Hello,

We supply rehabilitation clinics with gait-training equipment. We want to add a powered lower-limb exoskeleton, for patients who are relearning to stand up and walk after a stroke or a spinal injury. We expect to take 100 a year.

One unit serves many patients in turn. They weigh up to 100 kg, are 1.60 to 1.90 m tall and measure up to 400 mm across the hips. They keep on their own shoes, up to 90 mm wide at the heel and 100 mm at the ball, and balance with crutches or parallel bars. The exoskeleton must stand on the floor under its own weight and weigh no more than 25 kg. At its narrowest setting it has to pass between bars 560 mm apart.

For rising from a chair and for walking we need:

- at each hip, 90 N m for a few seconds, 30 N m all day and 200 degrees a second, from 15 degrees behind upright to 110 degrees ahead;
- at each knee, 120 N m for a few seconds, 45 N m all day and 150 degrees a second, from straight to 110 degrees.

If the power fails, or somebody hits the stop, each knee must still hold 120 N m, so that nobody drops.

It carries its own 48 V supply, good for one hour of training, and staff must be able to renew the charge without tools. It is used indoors and wiped down between patients. We will have it assessed to IEC 60601-1 and IEC 80601-2-78.

The builder is a precision machine shop with a small sewing room. All sewing is by hand, and they can take on moulds for three or four pieces at most.

Please let us have your proposal.

Regards

## Design

**Torque without width**

The patient stands on his own bones, so the frame carries itself and the joint torques. The footplate is the exception: a 100 kg patient on one foot puts about 1000 N on it.

The bars decide where the motors go. In the narrowest stance each leg's plane lies 205 mm from the middle. A motor with its brake is 79 mm long. Laid across the knee, outside a drive 36 mm thick, the pair would measure 2 × (205 + 18 + 79) = 604 mm, before any reducer. So each motor lies lengthwise, along the thigh or beside the torso, and turns a 12 × 2.5 mm ball screw.

A crank is the obvious way from screw to joint, but its lever shrinks toward the ends of travel. Over 130 degrees of knee it falls to cos 65 = 0.42, and 120 N m at the end would then need a crank about 105 mm long at the screw's thrust of 2.7 kN, worked out below. I use ropes on a round sector instead, whose lever stays constant.

The radii let one motor serve both joints. At 54 mm the knee needs 120 / 0.054 = 2.2 kN; at 40 mm the hip needs 90 / 0.040 = 2.25 kN. A 50 mm frameless motor gives 1.2 N m at peak, which through the screw at 90% is 2π × 1.2 × 0.9 / 0.0025 = 2.7 kN. That makes 146 N m at the knee and 108 at the hip. All day it could give 0.42 N m, but at 5.3 A, and the sockets' contacts take 5. So the servo boards hold it to 4.9 A, or 0.39 N m, which makes 47 and 35. They also hold it to 3800 rpm, at which the nut runs at 158 mm/s, or 168 and 227 degrees a second.

The rest of the path has to take 2.7 kN. The screw is rated at 4 kN and its thrust bearings at 3.1. Two 3.2 mm steel ropes extend the joint; together they break at 17.8 kN, 6.6 times the peak, and a crowned barrel shares the pull between them. The return has to double back round 24 mm idlers, only 7.5 diameters for that steel rope. So a 2.5 mm fibre rope flexes the joint; its spliced eyes hold 7.9 kN, 2.9 times the peak. Its bending life on the idlers is to be tested.

The nut sits in a carriage on a 12 mm profile rail, so rope pull does not bend the screw. Flexing at 2.7 kN, 14 mm below and 9.5 mm beside the screw, takes 38 / 70 + 26 / 59 = 0.98 of the rail's static moments; the servo boards must cap flexing at 2.25 kN, which makes 0.81. Rubber buffers catch the carriage 0.3 mm past the range. Each drive is a 28 mm frame between two 4 mm plates, all 7075 aluminium. The knee drive ends 343 mm from the knee axis, inside the shortest thigh.

**One unit, many legs**

Taking thigh and shank each as about 0.245 of body height, I need 392 to 466 mm. Exchangeable links would mean rebuilding the leg for each patient. Keyed 22 mm rods in slit clamps give 380 to 490 mm at the thigh and 355 to 490 at the shank, with 56 and 50 mm still engaged at full length. The hips slide out 58 mm a side.

Below the hip, a clevis lets the leg swing out for transfers. A sprung wedge bolt holds the narrowest stance without play; a ball lock pin holds two wider ones. Another lock pin sets toe-out at 0, 8 or 16 degrees.

No ankle torque is asked for, and a motor there would be mass at the end of the leg. Two die springs do the work. Each is caged 2 mm short at 168 N/mm on a 31 mm arm, so the ankle gives way at 336 × 0.031 = 10 N m and then stiffens by 2.8 N m a degree. With 1000 N on the ball of the foot, some 125 mm ahead, the shank rod's hollow part sees 125 N m / 945 mm³ = 132 MPa, well under 7075's yield.

**When the power goes**

A brake at the knee itself would need the full 120 N m. On the motor shaft, 1 N m multiplied by the ratio of 136 holds 136 N m, and bending under body weight pulls on the steel ropes, the strong side. The hips have no brakes, so they swing free at a stop; bars, crutches or the therapist's hands then steady the trunk. That saves mass, but a patient whose arms give way would fall. So a therapist must hold the handles on the back whenever the patient stands or walks; whether one person can steady 100 kg there is to be tested; if not, the hips need brakes too.

The stop opens two relays. One cuts the 48 V line; the other releases the brakes to their springs and shuts off a transistor switch in the same line. The 5 V supply stays on, so every hip and knee angle is still read.

Two packs of 26 cells hold 2 × 48 × 6 = 576 Wh. Each slides down a rail onto a floating connector and is held by a turn latch.

**Making a hundred a year**

Frames, sectors, yokes and ankles are milled from 7075. The frames' windows have inside corners of 3.2 mm or more, for a 6 mm cutter, and the thrust bearings' seat is bored with the frame on end. Pins, cups and motor cans are turned; in a cup or can, the fits that must agree are cut in one chucking. Flat panels are laser-cut. Covers, boxes and caps are printed in nylon, which needs no mould and allows ducts and vents. Moulds go only to the two battery halves, in flame-rated PC-ABS with 1 degree of draft, and to the silicone key mat. Straps are cut flat and sewn, and cushion covers are stretched over their foam and sewn on; webbings clamp to the frame, so the back pad only cushions.

Motors, screws, rails, bearings, brakes, ropes with their ends, lock pins, die springs and buckles are bought.

One screened cable, 8.2 mm across, serves each leg below the hip drive. It is clamped at the yoke, and a free arch over the knee drive takes up the thigh's length. Slack curls behind the shank do the same for the foot's lead.

Each drive is built aside: carriage, rail, screw, bearings and motor, then return rope and idlers, sector and steel ropes, side plates and pivot cups. The torso case takes each side's hip drive, yoke and leg in turn, the leg made up from thigh to foot; the outer harnesses, remaining covers, textiles and batteries follow. For service, a screwed panel on each side of a drive opens a window where the ropes are inspected and tensioned.

**What it meets, and where it is weak**

- Mass, 25 kg: missed. The torso comes to an estimated 9.8 kg and each leg with its hip drive to 9.35, so 28.5 kg before wiring. The torso, as the heaviest link, is the first place to look. Torso case and leg frames must lose 3.5 kg plus the weight of the wiring; if strength forbids that, would you accept more?
- Height 1.60 to 1.90 m: met, with 380 to 490 and 355 to 490 mm.
- Hips of 400 mm: met, 452 mm between the hip pads at the widest.
- Bars at 560 mm: met, at most 502 mm over the leg boxes at the narrowest. Set for 400 mm hips it is at most 566, and more with toe-out or a wider stance, so the bars may have to move.
- Shoes: met, 95 mm in the heel cup and 105 between the binding's rivet heads.
- Range: met, hip -20 to 135 and knee 0 to 130 degrees, in every locked walking stance. With the leg swung out for a transfer, pieces can touch near the ends of hip travel. A switch that senses the leg beyond its widest walking stance, not yet in the model, must keep the hip drive off there.
- Peak torque: met by calculation, 108 and 146 N m extending, 90 and 121 flexing under the servo boards' cap.
- All-day torque: met by calculation, 35 and 47 N m at the servo boards' limit, which lies within the motor's rating. The knee has little to spare: at 85% instead of the assumed 90% it is just 45. Efficiency and temperature under the knee's cap are to be tested; if efficiency falls short, plugs and sockets for 5.3 A would allow 8% more.
- Speed: 227 and 168 degrees a second by calculation. At 39 V, nearly empty, a winding for 3800 rpm would leave 39 / 48 of that, 184 and 136 against the 200 and 150 asked. So the motors are wound 20% faster, for 4560 rpm at 48 V, which leaves 3705 rpm, or 221 and 164; 10% would leave nothing for the voltage lost under load. For the same torque this winding draws 20% more current, 15.1 A at peak, which servo boards, plugs and cables must carry; to be tested at 39 V.
- Knees held without power: met by the brake's rating, 136 N m.
- Own weight to the floor: met, through the footplates.
- 100 kg patient: static stress stays below yield, at an estimated 198 MPa in the sole beside a stirrup hole; fatigue is to be tested. The pin hole in the hip link's tongue has the least margin, an estimated 4 to 9 million steps at rated torque. The sole's holes at the stirrup need the same test. IEC 60601-1 asks 2.5 against breaking. An 8 mm sole would see 310 MPa, and 7075 would give 570 / 310 = 1.8; so the sole is 10 mm thick, which makes 310 × (8 / 10)² = 198 MPa and 570 / 198 = 2.9. The processor must count each leg's steps by its hip angle sensor, and after 1 million start no training until the hip link is replaced; the model does not show this yet. That is a quarter of the lowest estimate; the fatigue test must show that it lies well inside the link's life.
- 48 V: met. One hour: to be tested; it allows a mean draw of 576 W, against 620 W of shaft power with all four motors at their all-day limit and full speed.
- Charge renewed without tools: met by swapping packs, whose latches turn by hand; a charger is still to be added.
- Wiping down: not shown. Trunk wrap, thigh straps and calf straps are loop-faced, which a wipe does not clean, and need smooth faces or washable spares; the knee caps are vented, so the electrics under them must be sealed, and there is no sealing rating yet. IEC 60601-1 and IEC 80601-2-78: to be tested.
- Few moulds: met, with three. 100 a year: open; the hours of milling, printing and sewing for two a week have to be worked out.

Two more things need watching. The leg cable bends tightly behind its plug and is an inspection item; it needs an angled plug if the bend is under its maker's limit. A drive that runs into its buffer at top speed under power must be inspected too, and the force on its ropes worked out before release.

Not yet in the model that follows, and needed before its release: the cap on flexing, the hip drives' cut-off switches, the step counter, straps and wrap that can be cleaned, sealed electrics at the knee, a charger and, unless you accept more mass, lighter frames.

design.py (build123d, millimetres) builds the pieces and their assembly, and ends with product, the parts list, where each made piece names the folder of its shop programs. Its other words: bodies: what moves as one, the first standing still; joins: how the copies of a body hold; joints: a tree, each at 0 in the pose drawn; stops: copies that meet at the end of a range; couples: gears, screws, belts and cables; followers: pushed along until they touch; springs: their two ends; cables: drawn only; order: each copy with the way it comes from, and how far; show: about six seconds of the product at work; limbs: a latch, tab or flap that bends as part of its piece; carries: the load of its use; yearly: how many are made in a year; spec: the ratings, loads, sizes and flows of such a product; drives: what moves each axis; balances: it walks, flies, swims or balances; harnesses: wires and cables with their ends, holds and runs, cut to length. Part 1 of 6:

FILE: design.py
"""Powered lower-limb exoskeleton for gait training, seated.

Four ball-screw drives turn the hips and knees through ropes on grooved sectors. Hip width, thigh and shank
length are clamped; abduction and thigh rotation are pinned in three settings each; the ankles are sprung.
Leg pieces: X up the limb, Y forward, Z along the joint's axis. Torso pieces: X left, Y back, Z up.
"""
import math
from collections import defaultdict, namedtuple
from contextlib import contextmanager
from functools import cache

from build123d import *


RIGHT, LEFT = -1, 1
SIDES = {RIGHT: "right", LEFT: "left"}
X, Y, Z = Vector(1, 0, 0), Vector(0, 1, 0), Vector(0, 0, 1)

HIP_X, HIP_Z, LEAN = 205, 602.7, 5
THIGH, THIGH_RANGE = 410, (380, 490)
SHANK, SHANK_RANGE = 410, (355, 490)
WIDTH_TRAVEL, ANKLE_HEIGHT = 58, 92
TUBE_Y, ABDUCTION_X = 16, 66  # the thigh tube lies ahead of hip and knee; the abduction pin below the hip
ABDUCTION_RANGE, ROTATION_RANGE, ANKLE_SWING = (-2, 60), (-5, 30), 10
POSE = {RIGHT: {"hip": 72, "knee": 68, "ankle": 3}, LEFT: {"hip": 75.3, "knee": 101, "ankle": 3}}

# Drives, about the joint's axis: X along the screw toward the motor, Y from the axis to the screw
Drive = namedtuple("Drive", "name radius end tilt range rail thread brake cap saddle anchors screws")
HIP = Drive("Hip", radius=40, end=182, tilt=14, range=(-20, 135), rail=172, thread=188, brake=0, cap=50, saddle=34, anchors=(124, -26),
            screws=[(-20, 82), (-43, 68), (-47, 52), (34, 87), (132, 87), (175.5, 85), (175.5, 30), (82, 29.5), (42, 29.5)])
KNEE = Drive("Knee", radius=54, end=250, tilt=7, range=(0, 130), rail=186, thread=202, brake=36, cap=93, saddle=56, anchors=(117, -97),
             screws=[(56, 101), (112, 101), (185, 101), (243.5, 99), (243.5, 44), (140, 43.5), (88, 43.5)])
FRAME_HALF, PLATE_T, PANEL_T, CORNER = 14, 4, 1, 3.5
FACE = FRAME_HALF + PLATE_T
# The screw's peak thrust is 2.7 kN. Each of the two steel ropes, 3.2 mm 7 x 19, breaks at 8.9 kN; the return rope, creep-free HMPE braid, at 8.8 kN.
# The return rope ends in two spliced eyes (tails buried 150 and lock-stitched, 7.9 kN); it is bedded in at 4 kN on a jig of its length.
ROPE_DROP, PULL_D, PULL_Z, RETURN_D, RETURN_Z, STUD_Z = 14, 3.2, (-2.1, 4.5), 2.5, 10, -9.5  # ropes below and beside the screw's axis
SLEEVE_D, SLEEVE_L, STUD_L, TAKE_UP, ROPE_NUT_D, ROPE_NUT_L = 6.4, 12, 14.5, 3.5, 8, 4  # the ropes' ends at the carriage
FORK_D, FORK_W, FORK_L, FORK_GAP, FORK_PIN, FORK_PIN_AT, FORK_ROOT, FORK_FILLET, STUD_FLATS = 9, 8, 10, 3.2, 4, 6.5, 1.9, 1, 4  # the stud's fork takes one eye
BOLLARD_L, BOLLARD_THREAD, BOLLARD_HEAD = 16, 8, (10, 2)  # a shoulder screw in the sector takes the other
RIM, GROOVE_W, GROOVE_CUTTER, WASHER_T, END_PLAY = 1.5, 3.5, 40, 1, 0.2
SECTOR_HALF = FRAME_HALF - WASHER_T - END_PLAY / 2
# From its anchor angle on, a rope curls in to its barrel, which lies deep in a hook, or to its bollard. Each pair of sizes: steel ropes, return rope
CURL_R, BARREL_D, BARREL_RUN, CURL, HOOK_LEAN = (16, 12), (12, 6), (6, 16), 50, 15
BARREL_SEAT, KEYHOLE_W = BARREL_D[0] + 0.3, 7  # the hip's hook is a keyhole, whose slot passes the ropes but not their barrel
FRAME_LOW, WINDOW_LOW, IDLER_SEAT, RAIL_SEAT, FRAME_TOP, END_WALL = -28, -21, -19.1, 29, 37, 13  # from the screw's axis
SCREW_D, SCREW_LEAD, NUT_D, NUT_L, NUT_THREAD = 12, 2.5, 22, 26, 18
CARRIAGE_HOME, CARRIAGE_T, LUG, LUG_LOW, LUG_NOTCH, SHELF, SHELF_L = 60, 17, (0.5, 7), -19, (1.5, 2.5), (9, 13, 16), 60
BUFFER_T, BUFFER_GAP, LIP_T, LIP_TOP = 3, 0.3, 2.2, 20.5  # a lip at each end of the carriage's shelf meets a buffer, and spares the rail block's end caps
RAIL_W, RAIL_H, RAIL_PITCH, RAIL_BACK, BLOCK_L, BLOCK_W, BLOCK_X = 12, 8, 25, 16.5, 59.5, 27, 11.5  # miniature profile rail 12, extra long block
BLOCK_HOLES = [(BLOCK_X + x, z) for x in (-15, 15) for z in (-10, 10)]
IDLER_BACK, HIP_IDLER_X, KNEE_ROLLER, IDLER_R, ROLLER_HALF = 27, -34.5, (55.5, 42), 12, FRAME_HALF - 0.2
IDLER_PIN, IDLER_BORE, IDLER_W = 12, 16, 10  # needle bearing HK 1210
SHEAVE_GROOVE, EYE_GROOVE, SHEAVE_FLANGE = 4, 7, 0.9  # for the rope's splices, and for the eye, which runs onto the first idler
IDLER_ROOF, ROOF_TOP, ROOF_L, PIN_LOCK, FLANGED_PIN_L = IDLER_SEAT + IDLER_W + 0.3, 5, 27, (-23.5, -3), 21.5  # the idlers' pins bear at both ends
KNEE_COVER_R, KNEE_COVER_T, KNEE_COVER_EDGE, KNEE_BROW, KNEE_COVER_LIP = 64, 1.6, 12, (26, 107.5, 60), 153  # the lip rides 2 over the shroud, too close for a finger
KNEE_COVER_SEAM, KNEE_COVER_HOLES = [(47, 111), (33.8, 90), (38, 58, 60), (45, 0, 12)], [(-19, 33), (29, 66), (33, 7)]
SHROUD_R, SHROUD_HALF, SHROUD_SPAN, SHROUD_SCREWS, SHROUD_SCREW_Z = 60.4, 12.5, (80, 157), (94, 128), -8
HOLLOW, HOLLOW_WEB, HOLLOW_LEDGE, SECTOR_LID_T = (25.5, 46.5, -108, 118), 5, 1.5, 1  # the knee sector's pockets: radii and angles
PIN_D, PIVOT_OD, PIVOT_W, PIVOT_SEAT, SHIM_T = 15, 28, 13, 21, 0.5  # needle bearing NA 4902
HUB_TIGHT, RING_TIGHT = 0.04, 0.015  # of the ground pivot pin, in the sector and in the inner rings
HUB_HALF, CUP_SPIGOT, CUP_D, CUP_TOP, BOSS_R = PIVOT_SEAT - PIVOT_W - SHIM_T, 32, 49, 23, 27
THRUST_ID, THRUST_OD, THRUST_SEAT, THRUST_W, THRUST_LIP, NIP = 10, 26, 10, 16, 21, 0.4  # a pair of 7000 bearings
MOTOR_OD, STATOR_OD, ROTOR_BORE, STACK, FLANGE_L, CAN_L, CAN_SCREW = 55, 50, 26, (18, 32), 11, 43, 7
SCREW_STUB, HUB_START, HUB_PIN, TAIL_D, TAIL_OD, TAIL_W, LEAD_AT, LEAD_HOLE, MAGNET_D, MAGNET_T = 8, 11.5, 14, 8, 16, 5, 34, 7, 6, 3  # tail bearing 688
FLANGE_HOLES = [(x, y) for x in (-8.5, 8.5) for y in (-17.5, 17.5)]
TRIAD = (90, 210, 330)  # three M3: on a circle of 40 for encoder boards and pivot cups, of 48 for the brake
BRAKE_D, BRAKE_L, BRAKE_PCD, BRAKE_FLANGE_T, ENCODER_TURN = 56, 29, 48, 2, 15
TRIAD_R, ENCODER_D, ENCODER_FLAT, ENCODER_T, PIVOT_CAP_H = 20, 47, 17, 1, 9
MAGNET_GAP, CHIP_ROOM = 3, 13  # the sensor hangs under its board, with 1.1 of air to the magnet and 1.7 to its die: 60 mT
CAP_R, CAP_WALL, SADDLE_HALF, SADDLE_TOP, DUCT_HALF, DUCT_LOW, VENT_W, VENT_PITCH, CAP_BULGE = 31, 2, 20.5, 40, 11, -40, 3, 8, 0.2
CAP_TAIL, CAP_LUG, LID_WALL = (KNEE.cap - 6, 16), 4, 1.4

# Hip yoke, about the abduction pin; +Z is the outer side
YOKE_HALF, TONGUE_T, TONGUE_R, YOKE_END, STUB_D, STUB_L, BUSH_OD, BUSH_FLANGE = 16, 12, 25, -79, 22, 25, 25, 2
ABDUCTION_PIN, ABDUCTION_SHOULDER, FORK_FLOOR = 10, 13, -TONGUE_R - 0.5
TONGUE_RELIEF = 5  # a reamed half round on each side of the tongue's root, which the hip bends both ways at every step
FORK_RELIEF = 4  # a reamed round in each corner of the fork's root, which the tongue prises both ways at every step
STUB_TIP = YOKE_END + STUB_L
BOLT_D, BOLT_L, BOLT_Z, BOLT_HEEL, BOLT_TRAVEL, BOLT_POCKET, BUTTON_AT = 10, 26, 1, -45, 7.5, 10, 13  # the abduction bolt
WEDGE_TIP, WEDGE_L, WEDGE, PARK_AT, PARK_HOOK, GATE_DEEP = 5.6, 6.5, 7, 4.2, 0.7, 2.5
DOG_X, LOCK_PIN_D, EYE_AT, SUPPORT_HOLES = -60.5, 5, (-25, -4), [(x, y) for x in (-32, -46) for y in (-9, 9)]
TOE_OUT = {0: -60, 8: -67, 16: -74}  # degrees of thigh rotation, and the hole in which a lock pin holds them
STANCES, STANCE_R, STANCE_PARK = {1: 210, 4: 150}, 14, (-49.5, 10.5)  # degrees of abduction, and the angle of the tongue's hole in which a second lock pin holds them
SUPPORT_X, SUPPORT_W, SUPPORT_T, SUPPORT_RISE, SUPPORT_TIP = -50, 50, 6, 14, 14
SUPPORT_ARCS = [(62, 52), (26, 190)]  # angles and inner radii; the second lies across the front of the thigh
SUPPORT_FOOT, STRAP_CLAMP = 48, 39  # behind the start of the support's arcs

# Thigh, about the knee axis
THIGH_ROD_D, THIGH_ROD_L, TUBE_SPAN, THIGH_KEY_X, CLAMP_AT, CLAMP_WASHER = 22, 167, (68, 230), 184, (214, -8), 1.6
ROD_COLLAR, ROD_FILLET, SCALE_TOOL, SCALE_DEEP = 1.95, 2, 3, 0.1  # 63 N m, driving and standing on one leg, give 95 MPa in the fillets and the scale's rings
ROD_SHOULDER, THIGH_SCALE = YOKE_END - BUSH_FLANGE - 2, range(11, 112, 10)
SLIT_SAW = (222, -38, 50, 2)  # centre, radius and width of the clamp's slit
TUBE_RELIEF = (25, 96)  # diameter and depth; the rod bears only where it reaches at the longest setting
BULGE, BULGE_H, BULGE_R = ((186, 12.5), (217, 12.5), 12), 2.5, 2  # the rounded rib along each side of the clamp
RIB_HOLES = [(x, 38.5) for x in (118, 165, 222)]
WIRE_WINDOWS = [(88, 39, 105, 50), (196, 45, 221, 57)]
BOX_SPAN, BOX_Y, BOX_HALF, BOX_H, BOX_EARS, BOX_LOW_EAR = (80, 226), 40, 21, 28, [(96, 66), (204, 66)], (140, 14)
LEG_BOARD, LEG_BOARD_X, LEG_BOARD_HOLES = (84, 36), 151, [(-19, 13.5), (-19, -13.5), (37.5, 13.5), (37.5, -13.5)]
LEG_BOARD_PEGS = [(-37.2, -5.35), (-37.2, 5.35), (37.2, 0)]  # of the two Micro-Fit sockets
CLIPS, CLIP_REACH, CLIP_RISE, EYE_RISE, EYE_TURN, LEG_CABLE_D = [(176, 73), (69, 40)], 13, 8.5, 9.5, 16, 9

# Shank, about the knee axis
NECK_END, NECK_HALF, SOCKET_START, SPIGOT_D, SPIGOT_L, SPIGOT_FILLET, SHANK_TUBE_D, SHANK_TUBE_END = 78, 16, 53, 22, 26, 1.5, 28, 272
SHANK_ROD_D, SHANK_ROD_L, COLLAR_D, COLLAR_L, LUG_Y, CLAMP_SLIT = 22, 250, 38, 24, -23, 2
SHANK_SCALE = range(88, 219, 10)
CUFF_X, CUFF_IN, CUFF_R, CUFF_T, CUFF_H, CUFF_ARC = -138, 94, 69, 2, 165, 150
ARM_H, ARM_T, ARM_TIP, ARM_PINCHES, ARM_SCREWS = 28, 12, 7, (-7, 7), [(a, z) for a in (76, 124) for z in (-8, 8)]
PAD_T, STRAP_T, THIGH_STRAP_T, TAPE_T, CUFF_STRAP_W = 5, 4, 2, 1.5, 64
FOAM_T, LINER_T = 6, 2  # on every face that is strapped against a leg; the screw heads under them are countersunk
LOW_HEAD, LOW_RIM = 7.5, 0.5  # countersunk screw M4, DIN 965
THIGH_LAP, CUFF_LAP = 22, 110  # the angles by which a thigh strap laps its support, and a calf strap itself

# Ankle and foot, about the ankle axis; the sole's X is forward and its Y inward
ANKLE_HALF, ANKLE_TOP, ROD_FOOT, ROD_PIN, ROCKER_T, ROCKER_ARM, NOSE_X, NOSE_R = 17, 38, 18, 34, 20, 31, -26, 6
ANKLE_PIN, STOP_PIN, STOP_DROP = 15, 10, 21
HOUSING_HALF, HOUSING_LOW, HOUSING_EDGE, ANKLE_NECK_HALF, ANKLE_NECK_TOP = 46, -39, 12, 14.5, 64
ROCKER_ROOF, STEM_ROOM, STEM_TOP, PLUG_SEAT, PLUG_LOCK_X = -13.5, 37, 15, 29, 24
# Die springs 20 x 32 of 168 N/mm, caged 2 short: the ankle gives way at 10 N m, and then stiffens by 2.8 N m a degree. The cage screws set that threshold
# from 3 to 21 N m, by 4 N m a turn; the standard's other three grades fit the same cage, and give 0.8, 1.2 and 3.8 N m a degree
ANKLE_SPRING = {"wire": 4.7, "outer": 19.6, "free_length": 32, "fitted_length": 30}
SEAT_SPIGOT = 22.4  # the shortest length that ISO 10243 allows the heavy spring: there the spigot meets the plug, whatever the setting
SEAT_T, SEAT_THREAD, ADJUSTER_THREAD, ADJUSTER_L, ADJUSTER_REACH, CAGE_HEAD = 10.5, (8, 19), 22, 10, 16, 5
BOLT_SPRING = {"wire": 0.6, "outer": 6, "active_coils": 11, "free_length": 27, "fitted_length": 19.2}  # 6 N shot, 12 N drawn
TREAD_T, MAT_T, SOLE_T, BLOCK_T, BLOCK_SQUEEZE, SOLE_MID, SOLE_SLEEVE = 4, 1, 10, 3, 0.5, 78, 8
SOLE_SKIN, ARCH_SKIN, SOLE_RIB = 1.6, 3, 2.5  # the floors of the sole's pockets
SOLE_GRIP = SOLE_T + BLOCK_T - BLOCK_SQUEEZE
STIRRUP_FOOT, STIRRUP_HALF, FLANGE_IN, FLANGE_T = TREAD_T + MAT_T + SOLE_GRIP - ANKLE_HEIGHT, 32, 23, 10
STIRRUP_HOLES, FOOT_LEAD = [(x, y) for x in (-25, 25) for y in (0, 17)], (-42, 0)
BINDING_X, BINDING_L, BINDING_HALF, BINDING_T, ARCH_RISE = 72, 70, 57, 2, 42
BINDING_HOLES = [(x, y) for x in (-26, 26) for y in (-22, 0, 22)]
PAD_RIVETS, LADDER_RIVETS, LADDER_W, LADDER_T, ARCH_R, ARCH_TOP, BUCKLE_RIVET = [(16, -18), (16, 18)], [(16, 0)], 22, 3, 34, 41, 22
HEEL_X, HEEL_R, HEEL_FLOOR, HEEL_HOLES = -24, 51, 4, [(20, -30), (20, 30), (-28, 0)]

# Torso, about the middle of the hip axis
CASE_HALF, CASE_FRONT, CASE_BACK, CASE_FLOOR, CASE_TOP, SIDE_T, WEB_T, BACK_T, REAR_T, LID_T = 92, 128, 192, 104, 512, 12, 4, 1.5, 4, 8
CASE_MID, REAR = (CASE_FRONT + CASE_BACK) / 2, CASE_BACK + REAR_T
SIDE_X = CASE_HALF - SIDE_T / 2
PELVIS_HALF, PELVIS_BACK, PELVIS_Z, PELVIS_H, SLIDE_H, SLIDE_T, SLIDE_L, WIDTH_PIN_X = 170, 160, 58, 76, 52, 21.8, 170, 150
CHANNEL_FLOOR = PELVIS_BACK - 22  # a slide has 0.2 of play under the side rail
SLIDE_Y = CHANNEL_FLOOR + SLIDE_T / 2
WALL_Z = [PELVIS_Z + k * (PELVIS_H + SLIDE_H) / 4 for k in (-1, 1)]
LEG_BOLTS, LEG_DOWELS, WIDTH_CLAMP_X, WIDTH_CLAMP_PITCH = (-11, 11), [(y, z) for y in (-6, 6) for z in (-21, 21)], 136, 44  # the dowels take the hip's torque
LEG_BOLT_SEAT = (14, 8.5)  # the bolts' heads lie sunk; a hip frame has seats on both faces, and serves either side
BACK_HOLES = [(s * SIDE_X, z) for s in SIDES for z in (118, 240, 370, 490)]
PELVIS_HOLES = [(x, z) for x in (-60, 0, 60) for z in WALL_Z]
REAR_HOLES = [(s * SIDE_X, z) for s in SIDES for z in (128, 240, 370, 460)]
LID_HOLES = [(s * SIDE_X, CASE_MID + y) for s in SIDES for y in (-22, 22)]
FLOOR_HOLES = (CASE_MID - 12, CASE_MID + 12)
RAIL_BAYS, BAY_T = [(247, 363), (377, 454)], 2
SOCKETS, SOCKET_DEEP, SOCKET_LIP = {"leg": (160, 131), "hip": (166, 162)}, 12, 2  # each leg and each hip drive plugs into a side rail
PLUG_L, HYBRID_D = 40, 8.2  # push-pull plug of size 2B, from its socket to the end of its boot; the leg's cable under its braid
BATTERY_Y, BATTERY_Z, BATTERY_W, BATTERY_HALF, BATTERY_H, SHELF_H = 168, 205, 62, 39, 314.5, 20
BATTERY_BACK, BATTERY_WALL, BATTERY_EDGE, BATTERY_DRAFT, SHUT_OFF_DRAFT, BATTERY_SLOT_TOP = 7, 2.2, 3.3, 1, 4, 272
BATTERY_RAIL, BATTERY_RAIL_HOLES, SHELF_HOLES, LATCH_AT = (215, 465), (235, 335, 435), (-26, -15), (77, 160)
LATCH_T, LATCH_TURN, LATCH_STOP_R, DETENT_R, DETENT_BALL, DETENT_SEAT = 5.45, 90, 7, 8, 3, 2.2
SINK_HALF, SINK_Z, SINK_FINS, SINK_HOLES = 66, (120, 254), 15, [(x, z) for x in (-60, 60) for z in (132, 244)]
HANDLE_X, HANDLE_W, HANDLE_BOLTS, HANDLE_GRIP, CROSSBAR_BOLTS, CROSSBAR_GRIP = 71, 20, (274, 492), 19, (-28, 28), 14
BOLT_SLEEVE = 8  # steel sleeves take the preload of the bolts through the acetal
COVER_Z, COVER_HALF, COVER_H, COVER_DEEP, COVER_HOLES = 425, 59, 156, 26, [(x, y) for x in (-42, 42) for y in (-52, 62)]
FLAP, FLAP_AT = (14, 16), (38, -26)
BOARD_T, SPACER_H = 1.6, 3
SERVO_BOARD, SERVO_X, SERVO_Z = (64, 72), 42, {"Knee": 151, "Hip": 228}
POWER_BOARD, POWER_Z, PROCESSOR_BOARD, PROCESSOR_Z = (136, 100), 392, (84, 64), 422
LEAD_GLAND, STOP_X, SWITCH_X = (40, 316), -25, 22
SERVICE_AT = (-52, 172)
RESISTOR, RESISTOR_AT, RESISTOR_HOLES = (60, 28, 15), (-47, 310), (-26, 26)
CONTROLLER_AT, CONTROLLER_TILT, CONTROLLER_L, CONTROLLER_W, CONTROLLER_HALF = (0, 236, 540), 45, 196, 58, 13
KEY_BOARD_SPAN, KEY_BOARD_HALF, KEY_BOARD_Z, DISPLAY_X, DISPLAY = (-78, 88), 21, -3, -17, (88, 30)
KEYS, KEY_D, STEP_KEY = [(52, 0), (39, 0), (65, 0), (52, 13), (52, -13), (39, -13)], 10, (80, 0)
SHELL_SCREWS, CRADLE_HOLES, CRADLE_BEADS = [(x, y) for x in (-71, 75) for y in (-16, 16)], [(-20, 186), (20, 186)], [(27.6, -3), (-26.4, -3)]
BACK_PAD_T, BACK_PAD_EDGE, PAD_TOP, COVER_T = 24, 10, 540, 1
PAD_FRONT = CASE_FRONT - BACK_T - BACK_PAD_T
SHOULDER_X, SHOULDER_Z, SHOULDER_W, SHOULDER_T, SHOULDER_R = 58, 535, 58, 5, 18
WRAP_PROUD, WRAP_SEWN = 27, 40  # the wrap's webbings lie so far ahead of the back pad
WING_AT, WING_W, WING_SLOPE, WING_WAVE, WING_LOW = (90, 106), 86, 38, 25, 2
WING_RISE, WING_TIP = {RIGHT: 13, LEFT: 13 + PAD_T + TAPE_T}, {RIGHT: -54, LEFT: -76}
# Its webbings are drawn pulled in. Let out at the four buckles, the wrap reaches 980 from rail to rail with 50 of hook: a waist of 1100
WRAP_SIDE, WRAP_BUCKLE_Y, WRAP_TAIL, EDGING_W = 141, 100, (14, 56, 56, 61), 5  # the tails are folded back on themselves
SEAT_FLAP_T, SEAT_FLAP_NECK, SEAT_FLAP_W, SEAT_FLAP_Z, SEAT_FLAP_HANG, SEAT_FLAP_SAG = 1.5, 230, 480, 16, 32, 10
SEAT_FLAP_DROP = 96  # off the seat, the flap swings down behind the legs
WEBBING_T, WEBBING_W, WRAP_WEBBING_W, BUCKLE_T, BUCKLE_BAR, BUCKLE_END_BAR, CHEST_DROP = 1.5, 25, 38, 6, 1.5, 13.5, 135
LOCK_TURN, LOCK_RUN, LOCK_BITE = 60, 2.1, 0.25  # a buckle's locking slot: the webbing's slope and run in it, and how far the end bar bites
ANCHOR_HOLES, ANCHOR_TAIL, ANCHOR_T, ANCHOR_Y, WRAP_ANCHORS = (-7, 7), 10, 2, 137, (118, 163)  # webbing is clamped to the frame
TOP_BEND_Y, SIDE_BEND_Y = CASE_FRONT - BACK_T + 3 + WEBBING_T, CASE_FRONT + 2 + WEBBING_T

# Wiring: the tie mounts' height, and each connector's nets from pin 1 on
MOUNT_H = 3.4
ENCODER_PINS = ["+5V", "GND", "ENC_A", "ENC_B", "ENC_ABS"]
ANGLE_PINS = ["+5V", "GND", "ANGLE_A", "ANGLE_B", "ANGLE_ABS"]
DRIVE_PINS = [*ENCODER_PINS, "CAN_H", "+24V", "U", "V", "W", "BRAKE", "CAN_L"]
BUS_PINS = ["+48V", "+24V", "CAN_H", "GND", "+5V", "CAN_L"]
LEAD_PINS = ["+5V", "GND", "CAN_H", "CAN_L"]
LINK_PINS = [*LEAD_PINS, "HEARTBEAT", "BATTERY_SENSE", "SWITCH_SENSE", "DUMP_SENSE", "STOP_SENSE"]
RESISTOR_PINS = ["DUMP_FUSED", "DUMP", "STOP_OK", "COOL"]
MOTOR_PINS, BRAKE_PINS, FOOT_PINS = ["W", "V", "U"], ["+24V", "BRAKE"], ["+3V3", "HEEL", "TOE"]

# Metric screws: pitch, clearance hole, key, and the heads' diameter
PITCH = {3: 0.5, 4: 0.7, 5: 0.8, 6: 1, 8: 1.25}
CLEARANCE = {3: 3.4, 4: 4.5, 5: 5.5, 6: 6.6, 8: 9}
KEY = {3: 2.5, 4: 3, 5: 4, 6: 5, 8: 6}
CAP_HEAD = {3: 5.5, 4: 7, 5: 8.5, 6: 10, 8: 13}
SUNK_HEAD = 2.24  # ISO 10642, in diameters
LEAD_IN, PIN_PLAY = 0.3, 0.02
POINT = math.tan(math.radians(31))  # a 118 degree drill


# ---------------------------------------------------------------- sketches and features

def polar(radius, degrees):
    return radius * math.cos(math.radians(degrees)), radius * math.sin(math.radians(degrees))


def turned(x, y, degrees):
    c, s = polar(1, degrees)
    return x * c - y * s, x * s + y * c


def outline(*corners):
    """A face through corners (x, y), rounded where they are (x, y, radius)."""
    points, runs = [Vector(c[0], c[1]) for c in corners], []
    for k, (corner, here) in enumerate(zip(corners, points)):
        if len(corner) == 2 or not corner[2]:
            runs.append([here])
            continue
        back, ahead = (points[k - 1] - here).normalized(), (points[(k + 1) % len(points)] - here).normalized()
        half = math.acos(back.dot(ahead)) / 2
        reach, inset = corner[2] / math.tan(half), corner[2] / math.sin(half) - corner[2]
        runs.append([here + back * reach, here + (back + ahead).normalized() * inset, here + ahead * reach])
    edges = []
    for run, following in zip(runs, runs[1:] + runs[:1]):
        if len(run) == 3:
            edges.append(Edge.make_three_point_arc(*run))
        if (following[0] - run[-1]).length > 1e-6:
            edges.append(Edge.make_line(run[-1], following[0]))
    face = Face(Wire(edges))
    return face if face.normal_at().Z > 0 else -face


def symmetric(*corners):
    """An outline from its right half, mirrored about the Y axis."""
    return outline(*corners, *[(-c[0], *c[1:]) for c in reversed(corners) if c[0]])


def rect(x0, y0, x1, y1, radius=0):
    return outline((x0, y0, radius), (x1, y0, radius), (x1, y1, radius), (x0, y1, radius))


def centred(width, height, radius=0, at=(0, 0)):
    return rect(at[0] - width / 2, at[1] - height / 2, at[0] + width / 2, at[1] + height / 2, radius)


def disc(diameter, at=(0, 0)):
    return Pos(*at) * Face(Wire.make_circle(diameter / 2))


def slot(a, b, width):
    """A slot with round ends about the centres a and b."""
    angle = math.degrees(math.atan2(b[1] - a[1], b[0] - a[0]))
    return Pos(*a) * Rot(0, 0, angle) * rect(-width / 2, -width / 2, math.dist(a, b) + width / 2, width / 2, width / 2)


def fan(inner, outer, start, end):
    """A ring's sector between two angles."""
    arcs = [Edge.make_three_point_arc(*[polar(r, a) for a in (start, (start + end) / 2, end)]) for r in (outer, inner)]
    face = Face(Wire([arcs[0], Edge.make_line(polar(outer, end), polar(inner, end)), arcs[1], Edge.make_line(polar(inner, start), polar(outer, start))]))
    return face if face.normal_at().Z > 0 else -face


SKETCH_PLANES = {"X": (Plane.YZ, X), "Y": (Plane.XZ, Y), "Z": (Plane.XY, Z)}


def pad(sketch, start, end, axis="Z", mode=Mode.ADD):
    """Extrudes a sketch between two places on an axis; the sketch shows the other two axes in their order."""
    plane, way = SKETCH_PLANES[axis]
    extrude(Pos(way * min(start, end)) * (plane * sketch), abs(end - start), dir=way, mode=mode)


def pocket(sketch, start, end, axis="Z"):
    pad(sketch, start, end, axis, Mode.SUBTRACT)


def spin(*corners, at=(0, 0), mode=Mode.ADD):
    """Revolves a profile of (radius, z) about Z."""
    revolve(Pos(*at) * (Plane.XZ * outline(*corners)), Axis((*at, 0), Z), mode=mode)


def ring(bore, outside, start, end):
    spin((bore / 2, start), (outside / 2, start), (outside / 2, end), (bore / 2, end))


def rims(builder, axis, *places):
    """The outer edges of the faces that lie square to an axis at those places."""
    faces = builder.faces().filter_by(GeomType.PLANE).filter_by(axis)
    return [e for f in faces if any(abs(f.center().dot(axis.direction) - p) < 1e-4 for p in places) for e in f.outer_wire().edges()]


def hole(points, way, d, depth, blind=False, fit=False, thread=None, pitch=None, sink=0, counterbore=None, flat=False):
    """Holes from points along way. fit: reamed H7, with a lead-in; thread: its length; sink: a countersink's diameter."""
    r, profile = d / 2, [(0, 0)]
    sink = sink or (d + 2 * LEAD_IN if fit else 0)
    if counterbore:
        profile += [(counterbore[0] / 2, 0), (counterbore[0] / 2, counterbore[1]), (r, counterbore[1])]
    else:
        profile += [(sink / 2, 0), (r, sink / 2 - r)] if sink else [(r, 0)]
    if thread and thread < depth:
        core = r - (pitch or PITCH[d]) / 2
        profile, r = profile + [(r, thread), (core, thread)], core
    profile += [(r, depth), (0, depth + (r * POINT if blind and not flat else 0))]
    tool = Solid.revolve(Plane.XZ * outline(*profile), 360, Axis.Z)
    add([Plane(p, z_dir=way) * tool for p in points], mode=Mode.SUBTRACT)


def tapped(points, way, size, length, through=False, pitch=None):
    hole(points, way, size, length if through else length + 2 * (pitch or PITCH[size]), blind=not through, thread=length, pitch=pitch)


def cleared(points, way, size, depth, sunk=False):
    hole(points, way, CLEARANCE[size], depth, sink=SUNK_HEAD * size if sunk else 0)


Flare = namedtuple("Flare", "sketch length width")  # a flat stretch of a strip, over which it widens


def fold(thickness, width, path, start=None, end=None, gap=0):
    """A strip along X with its underside on Z = 0. path: straight lengths, flares, and bends as (degrees upward, inner radius).
    start, end: shaped ends, drawn before X = 0 and beyond the path's end. gap: a width that is left out along the middle."""
    here = Location()
    if start:
        pad(start, 0, thickness)
    for step in path:
        strands = [rect(k * gap / 2, 0, k * width / 2, thickness) for k in (-1, 1)] if gap else [rect(-width / 2, 0, width / 2, thickness)]
        section = Sketch([here * (Plane.YZ * strand) for strand in strands])
        if isinstance(step, Flare):
            extrude(here * step.sketch, thickness, dir=here.z_axis.direction)
            here, width = here * Pos(step.length, 0, 0), step.width
        elif isinstance(step, tuple):
            angle, radius = step
            centre = Pos(0, 0, thickness + radius if angle > 0 else -radius)
            revolve(section, Axis((here * centre).position, -Y if angle > 0 else Y), abs(angle))
            here = here * centre * Rot(0, -angle, 0) * centre.inverse()
        else:
            extrude(section, step, dir=here.x_axis.direction)
            here = here * Pos(step, 0, 0)
    if end:
        extrude(here * end, thickness, dir=here.z_axis.direction)


def flat_piece(sketch, thickness):
    with BuildPart() as piece:
        pad(sketch, 0, thickness)
    return piece.part


def plain_ring(bore, outside, length):
    with BuildPart() as piece:
        ring(bore, outside, 0, length)
    return piece.part


def rolled_band(thickness, width, radius, arc, tip=8):
    """A band rolled to an arc, with short round-cornered ends."""
    with BuildPart() as band:
        tongue = outline((0, -width / 2), (tip, -width / 2, tip - 1), (tip, width / 2, tip - 1), (0, width / 2))
        fold(thickness, width, [(arc, radius)], start=Rot(0, 0, 180) * tongue, end=tongue)
    return band.part


def corner_holes(size):
    return [(i * (size[0] / 2 - 4.5), k * (size[1] / 2 - 4.5)) for i in (-1, 1) for k in (-1, 1)]


def bare_board(sketch, holes, thickness=BOARD_T):
    with BuildPart() as board:
        pad(sketch, 0, thickness)
        hole([(*p, 0) for p in holes], Z, 3.2, thickness)
    return board.part


# ---------------------------------------------------------------- drives

TRIAD_HOLES = [polar(TRIAD_R, a) for a in TRIAD]
BRAKE_HOLES = [polar(BRAKE_PCD / 2, a) for a in TRIAD]


def encoder_holes(side):
    """An encoder board is turned so that its screws miss the brake's."""
    return [turned(*p, -side * ENCODER_TURN) for p in TRIAD_HOLES]


def screw_y(drive):
    return drive.radius + ROPE_DROP


def ratio(drive):
    return 2 * math.pi * drive.radius / SCREW_LEAD


def rail_screws(drive):
    return [drive.end - IDLER_BACK - 2 * RAIL_PITCH * k for k in range(4)]


def stroke(drive):
    return math.radians(drive.range[1] - drive.range[0]) * drive.radius


def buffer_x(drive):
    """The wall whose buffer the carriage meets just beyond full flexion."""
    return round(drive.end - CARRIAGE_HOME - stroke(drive) + BLOCK_X - SHELF_L / 2 - LIP_T - BUFFER_GAP - BUFFER_T, 1)


def cap_screws(drive):
    return [(drive.end - drive.saddle + 7, screw_y(drive) + 25), (drive.end - 18, screw_y(drive) + 32)]


def from_thigh(x, y):
    """A place on the thigh in the knee drive's coordinates."""
    return turned(x, y, -KNEE.tilt)


def from_torso(y, z):
    """A place on the torso in the hip drive's coordinates."""
    return turned(z, y, -HIP.tilt)


def window_end(drive):
    """The corners of a frame's window that both drives share: the first idler's slot and roof, end wall, rail ledge and buffer face."""
    y, wall, seat = screw_y(drive), drive.end - END_WALL, drive.end - IDLER_BACK - 12
    ledge = y + RAIL_SEAT - 1.5
    return [(seat, y + WINDOW_LOW, CORNER), (seat + 2, y + IDLER_SEAT), (wall + 1, y + IDLER_SEAT, 3.2), (wall + 1, y + IDLER_ROOF, 3.2), (wall - ROOF_L, y + IDLER_ROOF, 1), (wall - ROOF_L, y + ROOF_TOP, 6),
            (wall, y + ROOF_TOP, CORNER), (wall, ledge, CORNER), (buffer_x(drive), ledge, CORNER), (buffer_x(drive), y + 13)]


def pin_lock(x, y):
    """The set screw of an idler's pin; the side plate shuts it in."""
    tapped([(x, y, FRAME_HALF)], -Z, 4, FRAME_HALF - IDLER_PIN / 2 + 0.5, through=True)


def frame_features(drive):
    y = screw_y(drive)
    pocket(rect(buffer_x(drive), y + 16, drive.end - END_WALL, y + RAIL_SEAT, CORNER), -RAIL_W / 2, FRAME_HALF)  # the ledge that this leaves is the rail's reference edge
    for side in SIDES:
        tapped([(*p, side * FRAME_HALF) for p in drive.screws], Z * -side, 4, 9.5)
    hole([(drive.end, y, 0)], -X, THRUST_LIP, END_WALL + CORNER, blind=True, flat=True)
    hole([(drive.end - END_WALL - CORNER, y, 0)], -X, SCREW_D + 1, ROOF_L - CORNER)
    hole([(drive.end, y, 0)], -X, THRUST_OD, THRUST_SEAT, blind=True, fit=True, flat=True)
    tapped([(drive.end, y + b, a) for a, b in FLANGE_HOLES], -X, 4, 9)
    hole([(x, y + FRAME_LOW, 0) for x in rail_screws(drive)[1:] if x > drive.radius], Y, 6.5, WINDOW_LOW - FRAME_LOW)  # the driver's way to the rail
    hole([(drive.end - IDLER_BACK, y + FRAME_LOW, 0)], Y, IDLER_PIN, ROOF_TOP - FRAME_LOW, fit=True)
    pin_lock(drive.end - IDLER_BACK, y + PIN_LOCK[0])
    tapped([(x, y + RAIL_SEAT, 0) for x in rail_screws(drive)], Y, 3, 5.3)


HIP_HEEL = [(-25, 91, 14), (-53, 68, 12), (-53, 37.5, 4)]
KNEE_NOSE = [(45, 107, 2), (16.1, 61, 30), (-27, 38, 12)]  # of the side plates, under the covers


def make_hip_frame():
    y = screw_y(HIP)
    with BuildPart() as frame:
        lug = [(*from_torso(PELVIS_BACK, PELVIS_Z + k * SLIDE_H / 2), 12) for k in (1, -1)]
        pad(outline((HIP.end, y + FRAME_LOW), (HIP.end, y + FRAME_TOP), (141, y + FRAME_TOP, 16), *lug, (42, y + FRAME_TOP, 20), *HIP_HEEL, (-41, 29), (20, 29), (20, y + FRAME_LOW)), -FRAME_HALF, FRAME_HALF)
        seat, roof, heel = y + IDLER_SEAT, y + IDLER_ROOF, HIP_IDLER_X - IDLER_R - 2
        pocket(outline((0, y + WINDOW_LOW), *window_end(HIP), (-18, y + 13, CORNER), (-18, roof), (heel, roof, 3.2), (heel, seat, 3.2), (0, seat)), -FRAME_HALF, FRAME_HALF)
        pocket(disc(2 * (HIP.radius + 2 * RIM)), -FRAME_HALF, FRAME_HALF)
        pocket(outline((52, 92, 5), (131, 92, 5), (124, 109, 5), (65, 123, 5)), -FRAME_HALF, FRAME_HALF)
        frame_features(HIP)
        hole([(HIP_IDLER_X, 29, 0)], Y, IDLER_PIN, 28, blind=True, fit=True)
        pin_lock(HIP_IDLER_X, y + PIN_LOCK[1])
        for side in SIDES:
            hole([(*from_torso(SLIDE_Y, PELVIS_Z + z), side * FRAME_HALF) for z in LEG_BOLTS], Z * -side, CLEARANCE[8], FRAME_HALF, counterbore=LEG_BOLT_SEAT)
        hole([(*from_torso(SLIDE_Y + a, PELVIS_Z + z), FRAME_HALF) for a, z in LEG_DOWELS], -Z, 5.2, 2 * FRAME_HALF)  # all four dowels go in; retaining compound fills the gap
    return frame.part


def make_knee_frame():
    y = screw_y(KNEE)
    with BuildPart() as frame:
        pad(outline((KNEE.end, y + FRAME_LOW), (KNEE.end, y + FRAME_TOP), (44, y + FRAME_TOP, 2), (34, y + 21, 6), (34, y + FRAME_LOW)), -FRAME_HALF, FRAME_HALF)
        pocket(outline((76, 30), (76, y + WINDOW_LOW), *window_end(KNEE), (0, y + 13), (0, 30)), -FRAME_HALF, FRAME_HALF)
        frame_features(KNEE)
    return frame.part


SENSOR_WAY = {"Hip": 58, "Knee": 18}  # where the angle sensor's lead leaves


def cup_holes(drive):
    return [turned(*p, SENSOR_WAY[drive.name] + 90) for p in TRIAD_HOLES]


PANELS = {  # a side panel's corners, those of the window under it, through which the ropes are inspected and tensioned, and its screws
    "Hip": ([(30, 35, 5), (142, 35, 5), (142, 79, 5), (30, 79, 5)], [(39, 37.5, 6), (133, 37.5, 6), (133, 76, 6), (39, 76, 6)], [(x, y) for x in (34.5, 137.5) for y in (40, 74)]),
    "Knee": ([(40, 62, 5), (112, 62, 8), (124, 49, 8), (174, 49, 5), (174, 94, 5), (61, 94, 6)], [(70, 65, 6), (113, 65, 8), (125, 51.5, 6), (165, 51.5, 6), (165, 91, 6), (70, 91, 6)],
             [(50, 67), (64.5, 89), (169.5, 54), (169.5, 89)]),
}


def side_plate(drive, sketch, side):
    """The features that all side plates share; side is the way that the outer face looks."""
    panel, window, panel_screws = PANELS[drive.name]
    pad(sketch, side * FRAME_HALF, side * FACE)
    pocket(outline(*panel), side * FACE, side * (FACE - PANEL_T))
    pocket(outline(*window), side * FACE, side * FRAME_HALF)
    hole([(0, 0, side * FACE)], Z * -side, CUP_SPIGOT, PLATE_T, fit=True)
    tapped([(*p, side * FACE) for p in cup_holes(drive) + cap_screws(drive) + panel_screws], Z * -side, 3, PLATE_T, through=True)
    cleared([(*p, side * FACE) for p in drive.screws], Z * -side, 4, PLATE_T, sunk=True)


def side_panel(drive):
    corners, _, panel_screws = PANELS[drive.name]
    with BuildPart() as panel:
        pad(Face(outline(*corners).outer_wire().offset_2d(-0.25)), 0, PANEL_T)
        cleared([(*p, 0) for p in panel_screws], Z, 3, PANEL_T)
    return panel.part


def make_hip_panel():
    return side_panel(HIP)


def make_knee_panel():
    return side_panel(KNEE)


def make_hip_plate(side):
    y = screw_y(HIP)
    with BuildPart() as plate:
        sketch = outline((HIP.end, y + FRAME_LOW - 2), (HIP.end, y + FRAME_TOP + 2), (-26, y + FRAME_TOP + 2, 14), *HIP_HEEL[1:2], (-53, 30, 20), (-36, -BOSS_R, BOSS_R),
                         (BOSS_R, -BOSS_R, BOSS_R), (BOSS_R, 8, 12), (44, y + FRAME_LOW - 2, 20))
        side_plate(HIP, sketch, side)
        pocket(disc(44, (0, 53)), side * FACE, side * (FACE - PANEL_T))  # the badge's seat
    return plate.part


def make_knee_plate(side):
    y, low = screw_y(KNEE), 2 * TUBE_Y + 0.2
    with BuildPart() as plate:
        with BuildSketch(mode=Mode.PRIVATE) as sketch:
            add(outline((KNEE.end, y + FRAME_TOP + 2), *KNEE_NOSE, (-BOSS_R, -BOSS_R - 1, BOSS_R), (19, -BOSS_R - 1, BOSS_R),
                        (*from_thigh(38, 8), 14), from_thigh(TUBE_SPAN[0] - 0.2, 8), (*from_thigh(TUBE_SPAN[0] - 0.2, low), CORNER), from_thigh(TUBE_SPAN[1], low), (KNEE.end, y + DUCT_LOW)))
            add([Rot(0, 0, -KNEE.tilt) * rect(*w, 4) for w in WIRE_WINDOWS], mode=Mode.SUBTRACT)
        side_plate(KNEE, sketch.sketch, side)
        face, way = side * FACE, Z * -side
        hole([(*KNEE_ROLLER, face)], way, IDLER_PIN, PLATE_T, fit=True)
        cleared([(*from_thigh(*p), face) for p in RIB_HOLES], way, 4, PLATE_T, sunk=True)
        studs = BOX_EARS + [(LEG_BOARD_X + a, BOX_Y + b) for a, b in LEG_BOARD_HOLES if b > 0] + [(a, b + CLIP_REACH) for a, b in CLIPS]
        tapped([(*from_thigh(*p), face) for p in studs] + [(*p, face) for p in KNEE_COVER_HOLES], way, 3, PLATE_T, through=True)
    return plate.part


def make_left_hip_plate():
    return make_hip_plate(-LEFT)


def make_right_hip_plate():
    return make_hip_plate(-RIGHT)


def make_left_knee_plate():
    return make_knee_plate(LEFT)


def make_right_knee_plate():
    return make_knee_plate(RIGHT)


def return_z(drive):
    """Where the return rope lies on the sector: the hip's second idler takes it across."""
    return -RETURN_Z if drive is HIP else RETURN_Z


def grooves(drive):
    """The hip's has one more, in which the return rope's far strand passes on its way to the second idler."""
    return [*PULL_Z, return_z(drive)] + [IDLER_R] * (drive is HIP)


def curl(drive, k, angle, beyond=0):
    """A place on the curl of the pulling ropes (k = 0) or of the return rope (k = 1)."""
    return Vector(polar(drive.radius - CURL_R[k], drive.anchors[k])) + Vector(polar(CURL_R[k] + beyond, drive.anchors[k] + (1 - 2 * k) * angle))


def barrel_at(drive, k):
    return curl(drive, k, CURL) + Vector(polar(BARREL_RUN[k], drive.anchors[k] + (1 - 2 * k) * (CURL + 90)))


def along_eye(drive, x, y):
    """A place x beyond the end of the return rope's curl, and y outward."""
    return tuple(curl(drive, 1, CURL) + Vector(turned(x, y, drive.anchors[1] - CURL - 90)))[:2]


def bollard_lobe(drive):
    """A sector's corners round its bollard, and at the end of its rim."""
    return [(*along_eye(drive, BARREL_RUN[1] + 5, 9), 8), polar(drive.radius + RIM, rim_end(drive))]


def rim_end(drive):
    return drive.anchors[1] - 5


def bollard_seat(drive):
    """The floor of the pocket in which the return rope's eye lies, with Z outward."""
    side = math.copysign(1, return_z(drive))
    return Plane(barrel_at(drive, 1) + Z * side * (RETURN_Z - GROOVE_W / 2), z_dir=Z * side)


def groove_path(drive):
    """The path of the groove cutter's centre."""
    reach = (GROOVE_CUTTER - PULL_D) / 2
    first, last = ([curl(drive, k, angle, reach) for angle in (CURL, CURL / 2, 0)] for k in (0, 1))
    return Wire([Edge.make_three_point_arc(*points) for points in (first, (first[2], X * first[2].length, last[2]), last[::-1])])


def saw_cut(sketch, start, end):
    """A groove or slit that a disc cutter leaves."""
    pocket(sketch, start, end)


def sector_features(drive):
    """The sectors are closed, so that no window passes a side plate's edge."""
    for z in grooves(drive):
        saw_cut(Face(groove_path(drive).offset_2d(GROOVE_CUTTER / 2)), z - GROOVE_W / 2, z + GROOVE_W / 2)
    barrel, bollard, end = barrel_at(drive, 0), bollard_seat(drive), BARREL_RUN[1] + 4
    mouth = barrel + Vector(polar(16, drive.anchors[0] + CURL + HOOK_LEAN))
    pocket(slot((barrel.X, barrel.Y), (mouth.X, mouth.Y), KEYHOLE_W if drive is HIP else BARREL_SEAT), -SECTOR_HALF, SECTOR_HALF)
    if drive is HIP:  # the barrel goes in endways, and stays in while its ropes are slack; at the knee the shroud shuts it in
        hole([barrel + Z * SECTOR_HALF], -Z, BARREL_SEAT, 2 * SECTOR_HALF)
    eye = outline(along_eye(drive, -14, 3.5), (*along_eye(drive, end, -7.5), 6.2), along_eye(drive, end + 12, 10), along_eye(drive, -14, 10))
    pocket(eye, bollard.origin.Z, bollard.z_dir.Z * SECTOR_HALF)
    depth = abs(bollard.origin.Z) + SECTOR_HALF
    hole([bollard.origin], -bollard.z_dir, 5, depth, thread=depth, counterbore=(BARREL_D[1], BOLLARD_L - GROOVE_W))
    for side in SIDES:
        pocket(disc(CUP_SPIGOT + 1), side * HUB_HALF, side * SECTOR_HALF)  # the bearing cups reach in
    hole([(0, 0, HUB_HALF)], -Z, PIN_D, 2 * HUB_HALF, fit=True)


def wedge_flank(back):
    """A place on the bolt's flank, so far behind its tip: (along the bolt from its heel, off its axis)."""
    return BOLT_L - back, WEDGE_TIP / 2 + back * math.tan(math.radians(WEDGE))


def tongue_sketch():
    """About the abduction pin. The bolt's wedge bears on the notch's outer flank, and so holds the yoke on its shoulder without play.
    The ramps push the bolt back as the leg swings home."""
    root, lip = (Vector(turned(BOLT_HEEL + x, BOLT_Z + z, -ABDUCTION_RANGE[0])) for x, z in map(wedge_flank, (0, WEDGE_L - 1)))
    half = [(root.X + 3.1, root.Y - 0.27, 2.6), (lip.X, lip.Y), polar(TONGUE_R - 0.3, 168), (-18.6, SECTOR_HALF - 2, 20), (-11, SECTOR_HALF), (ABDUCTION_SHOULDER, SECTOR_HALF)]
    return outline(*half, *[(c[0], -c[1], *c[2:]) for c in reversed(half)])

def make_hip_link():
    with BuildPart() as link:
        shoulder = ABDUCTION_SHOULDER - ABDUCTION_X
        pad(fan(5, HIP.radius + RIM, rim_end(HIP), 184), -SECTOR_HALF, SECTOR_HALF)
        pad(outline((shoulder, 0), (shoulder, -2 * TUBE_Y), (-34, -2 * TUBE_Y, 20), (-8, -22, 20), *bollard_lobe(HIP), (10, 10)), -SECTOR_HALF, SECTOR_HALF)
        fillet(link.edges().filter_by(Axis.Z).sort_by_distance((-41, 2, 0))[0], CORNER)
        pad(Pos(-ABDUCTION_X, 0) * tongue_sketch(), -TUBE_Y - TONGUE_T / 2 + 0.05, -TUBE_Y + TONGUE_T / 2 - 0.05, "Y")
        reliefs = [(shoulder, k * ((TONGUE_T + TONGUE_RELIEF) / 2 - 0.15) - TUBE_Y, SECTOR_HALF) for k in SIDES]
        hole(reliefs, -Z, TONGUE_RELIEF, 2 * SECTOR_HALF, fit=True)  # they dip just under the cheeks, and are masked from the hard coat
        sector_features(HIP)
        cheek = Vector(-ABDUCTION_X, -TUBE_Y - TONGUE_T / 2 + 0.05, 0)
        hole([cheek], Y, ABDUCTION_PIN + 2, TONGUE_T - 0.1, fit=True)
        hole([cheek + (x, 0, z) for x, z in (polar(STANCE_R, a) for a in STANCES.values())], Y, LOCK_PIN_D, TONGUE_T - 0.1, fit=True)
    return link.part


def hollow_sketch(margin):
    with BuildSketch(mode=Mode.PRIVATE) as sketch:
        add(fan(*HOLLOW))
        fillet(sketch.vertices(), 7)
        if margin:
            offset(amount=margin)
    return sketch.sketch


def make_sector_lid():
    return flat_piece(hollow_sketch(HOLLOW_LEDGE - 0.2), SECTOR_LID_T)  # bonded in flush


def make_knee_sector():
    with BuildPart() as sector:
        pad(fan(5, KNEE.radius + RIM, rim_end(KNEE), 175), -SECTOR_HALF, SECTOR_HALF)
        pad(outline((-NECK_END, NECK_HALF), (-NECK_END, -NECK_HALF), (-32, -NECK_HALF, 10), *bollard_lobe(KNEE), (10, NECK_HALF)), -SECTOR_HALF, SECTOR_HALF)
        fillet(sector.edges().filter_by(Axis.Z).sort_by_distance((-53, NECK_HALF, 0))[0], 8)
        pad(outline((-NECK_END, NECK_HALF), (-NECK_END, -NECK_HALF), (-SOCKET_START, -NECK_HALF, 8), (-SOCKET_START, NECK_HALF, 8)), -NECK_HALF, NECK_HALF)  # the shank tube's socket
        sector_features(KNEE)
        for side in SIDES:
            pocket(hollow_sketch(0), side * HOLLOW_WEB / 2, side * SECTOR_HALF)
            pocket(hollow_sketch(HOLLOW_LEDGE), side * (SECTOR_HALF - SECTOR_LID_T), side * SECTOR_HALF)
        hole([(-NECK_END, 0, 0)], X, SPIGOT_D, SPIGOT_L + 2, blind=True, fit=True, sink=SPIGOT_D + 2 * SPIGOT_FILLET)
        hole([(SPIGOT_L / 2 - NECK_END, 0, NECK_HALF)], -Z, 6, 2 * NECK_HALF, fit=True)
        for a in SHROUD_SCREWS:
            tapped([(*polar(KNEE.radius + RIM, a), SHROUD_SCREW_Z)], -Vector(polar(1, a)), 3, 6)
    return sector.part


def make_pivot_pin():
    with BuildPart() as pin:
        inner, outer, r, tip = CUP_TOP - MAGNET_GAP, 0.5 - CUP_TOP, (PIN_D + RING_TIGHT) / 2, CHIP_ROOM / 2 - 0.5
        hub = [((PIN_D + HUB_TIGHT) / 2, HUB_HALF - 1), (r, HUB_HALF)]
        spin((0, outer), (tip, outer), (tip, -PIVOT_SEAT), (r - 0.5, -PIVOT_SEAT), (r, 0.5 - PIVOT_SEAT), *[(a, -z) for a, z in reversed(hub)], *hub, (r, inner - 0.5), (r - 0.5, inner), (0, inner))
        hole([(0, 0, inner)], -Z, MAGNET_D + 0.1, MAGNET_T, blind=True, flat=True)
        hole([(0, 0, outer)], Z, 7, 34, blind=True)
    return pin.part


def make_pivot_cup():
    with BuildPart() as cup:  # seat of bearing NA 4902, 0.02 tight
        seat, mouth, spigot, bore = PIVOT_SEAT, PIVOT_SEAT - PIVOT_W, CUP_SPIGOT / 2 - 0.015, PIVOT_OD / 2 - 0.01
        spin((PIVOT_OD / 2 + 0.4, mouth), (spigot - 0.4, mouth), (spigot, mouth + 0.4), (spigot, FACE), (CUP_D / 2, FACE), (CUP_D / 2, CUP_TOP - 0.6), (CUP_D / 2 - 0.6, CUP_TOP),
             (CHIP_ROOM / 2, CUP_TOP), (CHIP_ROOM / 2, seat + 0.5), (12, seat + 0.5), (12, seat), (bore, seat), (bore, mouth + 0.4))
        cleared([(*p, CUP_TOP) for p in TRIAD_HOLES], -Z, 3, CUP_TOP - FACE, sunk=True)
    return cup.part


def make_thrust_washer():
    """The needle bearings float endways; two of these locate a sector between its side plates"""
    return flat_piece(disc(44) - disc(CUP_SPIGOT + 0.4), WASHER_T)


def make_pivot_cap():
    with BuildPart() as cap:
        r = ENCODER_D / 2 + 0.3
        spin((r, 0.2), (r + 2, 0.2), (r + 2, PIVOT_CAP_H, 2), (0, PIVOT_CAP_H), (0, PIVOT_CAP_H - 1.5), (r, PIVOT_CAP_H - 1.5))
        for p in TRIAD_HOLES:
            pad(disc(9, p), ENCODER_T, PIVOT_CAP_H - 1)
        hole([(*p, PIVOT_CAP_H) for p in TRIAD_HOLES], -Z, CLEARANCE[3], PIVOT_CAP_H, counterbore=(6.2, PIVOT_CAP_H - 3.5))
        pocket(rect(-7, -30, 7, -ENCODER_FLAT), 0, PIVOT_CAP_H - 2.5)  # the sensor's lead
    return cap.part


def make_encoder_board():
    return bare_board(disc(ENCODER_D) & rect(-30, -ENCODER_FLAT, 30, 30), TRIAD_HOLES, ENCODER_T)


def make_carriage():
    """The finished ropes drop into open slots where the frame's lower bar ends; elsewhere that bar shuts them in."""
    with BuildPart() as carriage:
        (thick, thin, top), half, belly = SHELF, BLOCK_W / 2, SLEEVE_D / 2 + 0.2 - ROPE_DROP
        start, end, parting = BLOCK_X - SHELF_L / 2, BLOCK_X + SHELF_L / 2, STUD_Z + FORK_D / 2
        pad(outline((0, belly), (CARRIAGE_T, belly), (CARRIAGE_T, thick), (end - 10, thick), (end - 10, thin), (end, thin), (end, top), (start, top), (start, thin), (0, thin)), -half, half)
        for x in (start - LIP_T, end):
            pad(rect(x, thin, x + LIP_T, LIP_TOP), -half, half)
        pad(rect(LUG[0], -half, LUG[1], RETURN_Z - 1.7), LUG_LOW, belly, "Y")  # the return rope's far strand passes beside this lug
        pocket(rect(LUG[0], PULL_Z[1], LUG[0] + LUG_NOTCH[0], half), LUG_LOW, LUG_LOW + LUG_NOTCH[1], "Y")  # clears the knee roller's flange while the buffer gives
        for z, width, d in [(z, PULL_D + 0.2, PULL_D) for z in PULL_Z] + [(STUD_Z, STUD_FLATS + 0.1, 5)]:  # the stud's flats keep its rope from twisting
            pocket(rect(LUG[0], z - width / 2, LUG[1], z + width / 2), LUG_LOW, d / 2 + 0.1 - ROPE_DROP, "Y")
        for span in ((-3, LUG[0]), (LUG[1], CARRIAGE_T + 3)):  # room for the rope nut and the fork
            pocket(rect(span[0], -half - 3, span[1], parting, 1.6), belly, FORK_D / 2 + 0.2 - ROPE_DROP, "Y")
        cleared([(x, top, z) for x, z in BLOCK_HOLES], -Y, 3, top - thick)
        tapped([(0, 0, 0)], X, NUT_THREAD, CARRIAGE_T, through=True, pitch=1)
    return carriage.part


def make_rope_stud():
    """Z runs from the fork's shoulder along the rope. The eye is laid in the fork, and the pin pressed through it"""
    with BuildPart() as stud:
        r = FORK_D / 2
        spin((0, -STUD_L), (2, -STUD_L), (2.5, 0.5 - STUD_L), (2.5, 0, 0.5), (r, 0), (r, FORK_L - 1.5), (r - 1.5, FORK_L), (0, FORK_L))
        for side in SIDES:
            pocket(outline((side * STUD_FLATS / 2, -STUD_L), (side * STUD_FLATS / 2, 0, FORK_FILLET), (side * FORK_W / 2, 0), (side * FORK_W / 2, FORK_L), (side * FORK_D, FORK_L), (side * FORK_D, -STUD_L)), -r, r, "Y")
        pocket(rect(-FORK_GAP / 2, FORK_ROOT, FORK_GAP / 2, FORK_L + 2, FORK_FILLET), -r, r, "Y")
        hole([(FORK_W / 2, 0, FORK_PIN_AT)], -X, FORK_PIN, FORK_W, fit=True)
    return stud.part


def make_rope_nut():
    with BuildPart() as nut:  # a 1.5 pin turns it through the side window, and tensions the loop to 400 N
        spin((0, 0), (ROPE_NUT_D / 2, 0), (ROPE_NUT_D / 2, ROPE_NUT_L), (0, ROPE_NUT_L))
        tapped([(0, 0, ROPE_NUT_L)], -Z, 5, ROPE_NUT_L, through=True)
        for a in range(0, 360, 60):
            hole([(*polar(ROPE_NUT_D / 2, a), ROPE_NUT_L / 2)], -Vector(polar(1, a)), 1.6, 2)
    return nut.part


def sheave(start, end, groove=SHEAVE_GROOVE):
    """A hub for needle bearings, 0.02 tight, with the rope's round groove at Z = 0"""
    with BuildPart() as wheel:
        bore, hub, root, tip, half = IDLER_BORE / 2 - 0.01, 10, IDLER_R - RETURN_D / 2, IDLER_R + RIM, groove / 2
        side, radius = half + SHEAVE_FLANGE, SHEAVE_GROOVE / 2
        spin((bore + 0.4, start), (hub, start), (hub, -side), (tip, -side), (tip, -half), (root, -half, radius), (root, half, radius), (tip, half), (tip, side), (hub, side), (hub, end),
             (bore + 0.4, end), (bore, end - 0.4), (bore, start + 0.4))
    return wheel.part


def make_wide_idler():
    return sheave(-IDLER_W / 2, IDLER_W / 2, EYE_GROOVE)


def make_idler():
    return sheave(-IDLER_W / 2, IDLER_W / 2)


def make_knee_roller():
    return sheave(RETURN_Z - ROLLER_HALF, RETURN_Z + ROLLER_HALF)


def make_motor_flange():
    with BuildPart() as flange:  # piloted on the thrust bearings; it stands off the frame, so that its screws clamp their outer rings
        spigot, proud = STATOR_OD / 2, THRUST_W - THRUST_SEAT
        spin((THRUST_OD / 2 + 0.4, NIP), (MOTOR_OD / 2, NIP), (MOTOR_OD / 2, 2), (spigot, 2), (spigot, FLANGE_L - 0.5), (spigot - 0.5, FLANGE_L),
             (THRUST_LIP / 2, FLANGE_L), (THRUST_LIP / 2, proud), (THRUST_OD / 2, proud), (THRUST_OD / 2, NIP + 0.4))
        hole([(*p, FLANGE_L) for p in FLANGE_HOLES], -Z, CLEARANCE[4], FLANGE_L, counterbore=(8, 6))
        for a in TRIAD:
            tapped([(*polar(spigot, a), CAN_SCREW)], -Vector(polar(1, a)), 3, 5)
    return flange.part


def make_motor_can():
    with BuildPart() as can:  # the stator is bonded in, 50 H7 + 0.05; the tail bearing is 0.012 tight
        bore, r, tail = STATOR_OD / 2 + 0.025, MOTOR_OD / 2, (TAIL_OD - 0.012) / 2
        spin((bore + 0.5, 2), (r, 2), (r, CAN_L - 1), (r - 1, CAN_L), (tail, CAN_L), (tail, CAN_L - TAIL_W), (bore - 0.7, CAN_L - TAIL_W), (bore - 0.7, STACK[1]), (bore, STACK[1]), (bore, 2.5))
        tapped([(*p, CAN_L) for p in encoder_holes(LEFT)], -Z, 3, 5, through=True)
        tapped([(*p, CAN_L) for p in BRAKE_HOLES], -Z, 3, 6)
        for a in TRIAD:
            cleared([(*polar(r, a), CAN_SCREW)], -Vector(polar(1, a)), 3, 3, sunk=True)
        hole([(0, -r, LEAD_AT)], Y, LEAD_HOLE, 4)  # the phase leads
    return can.part
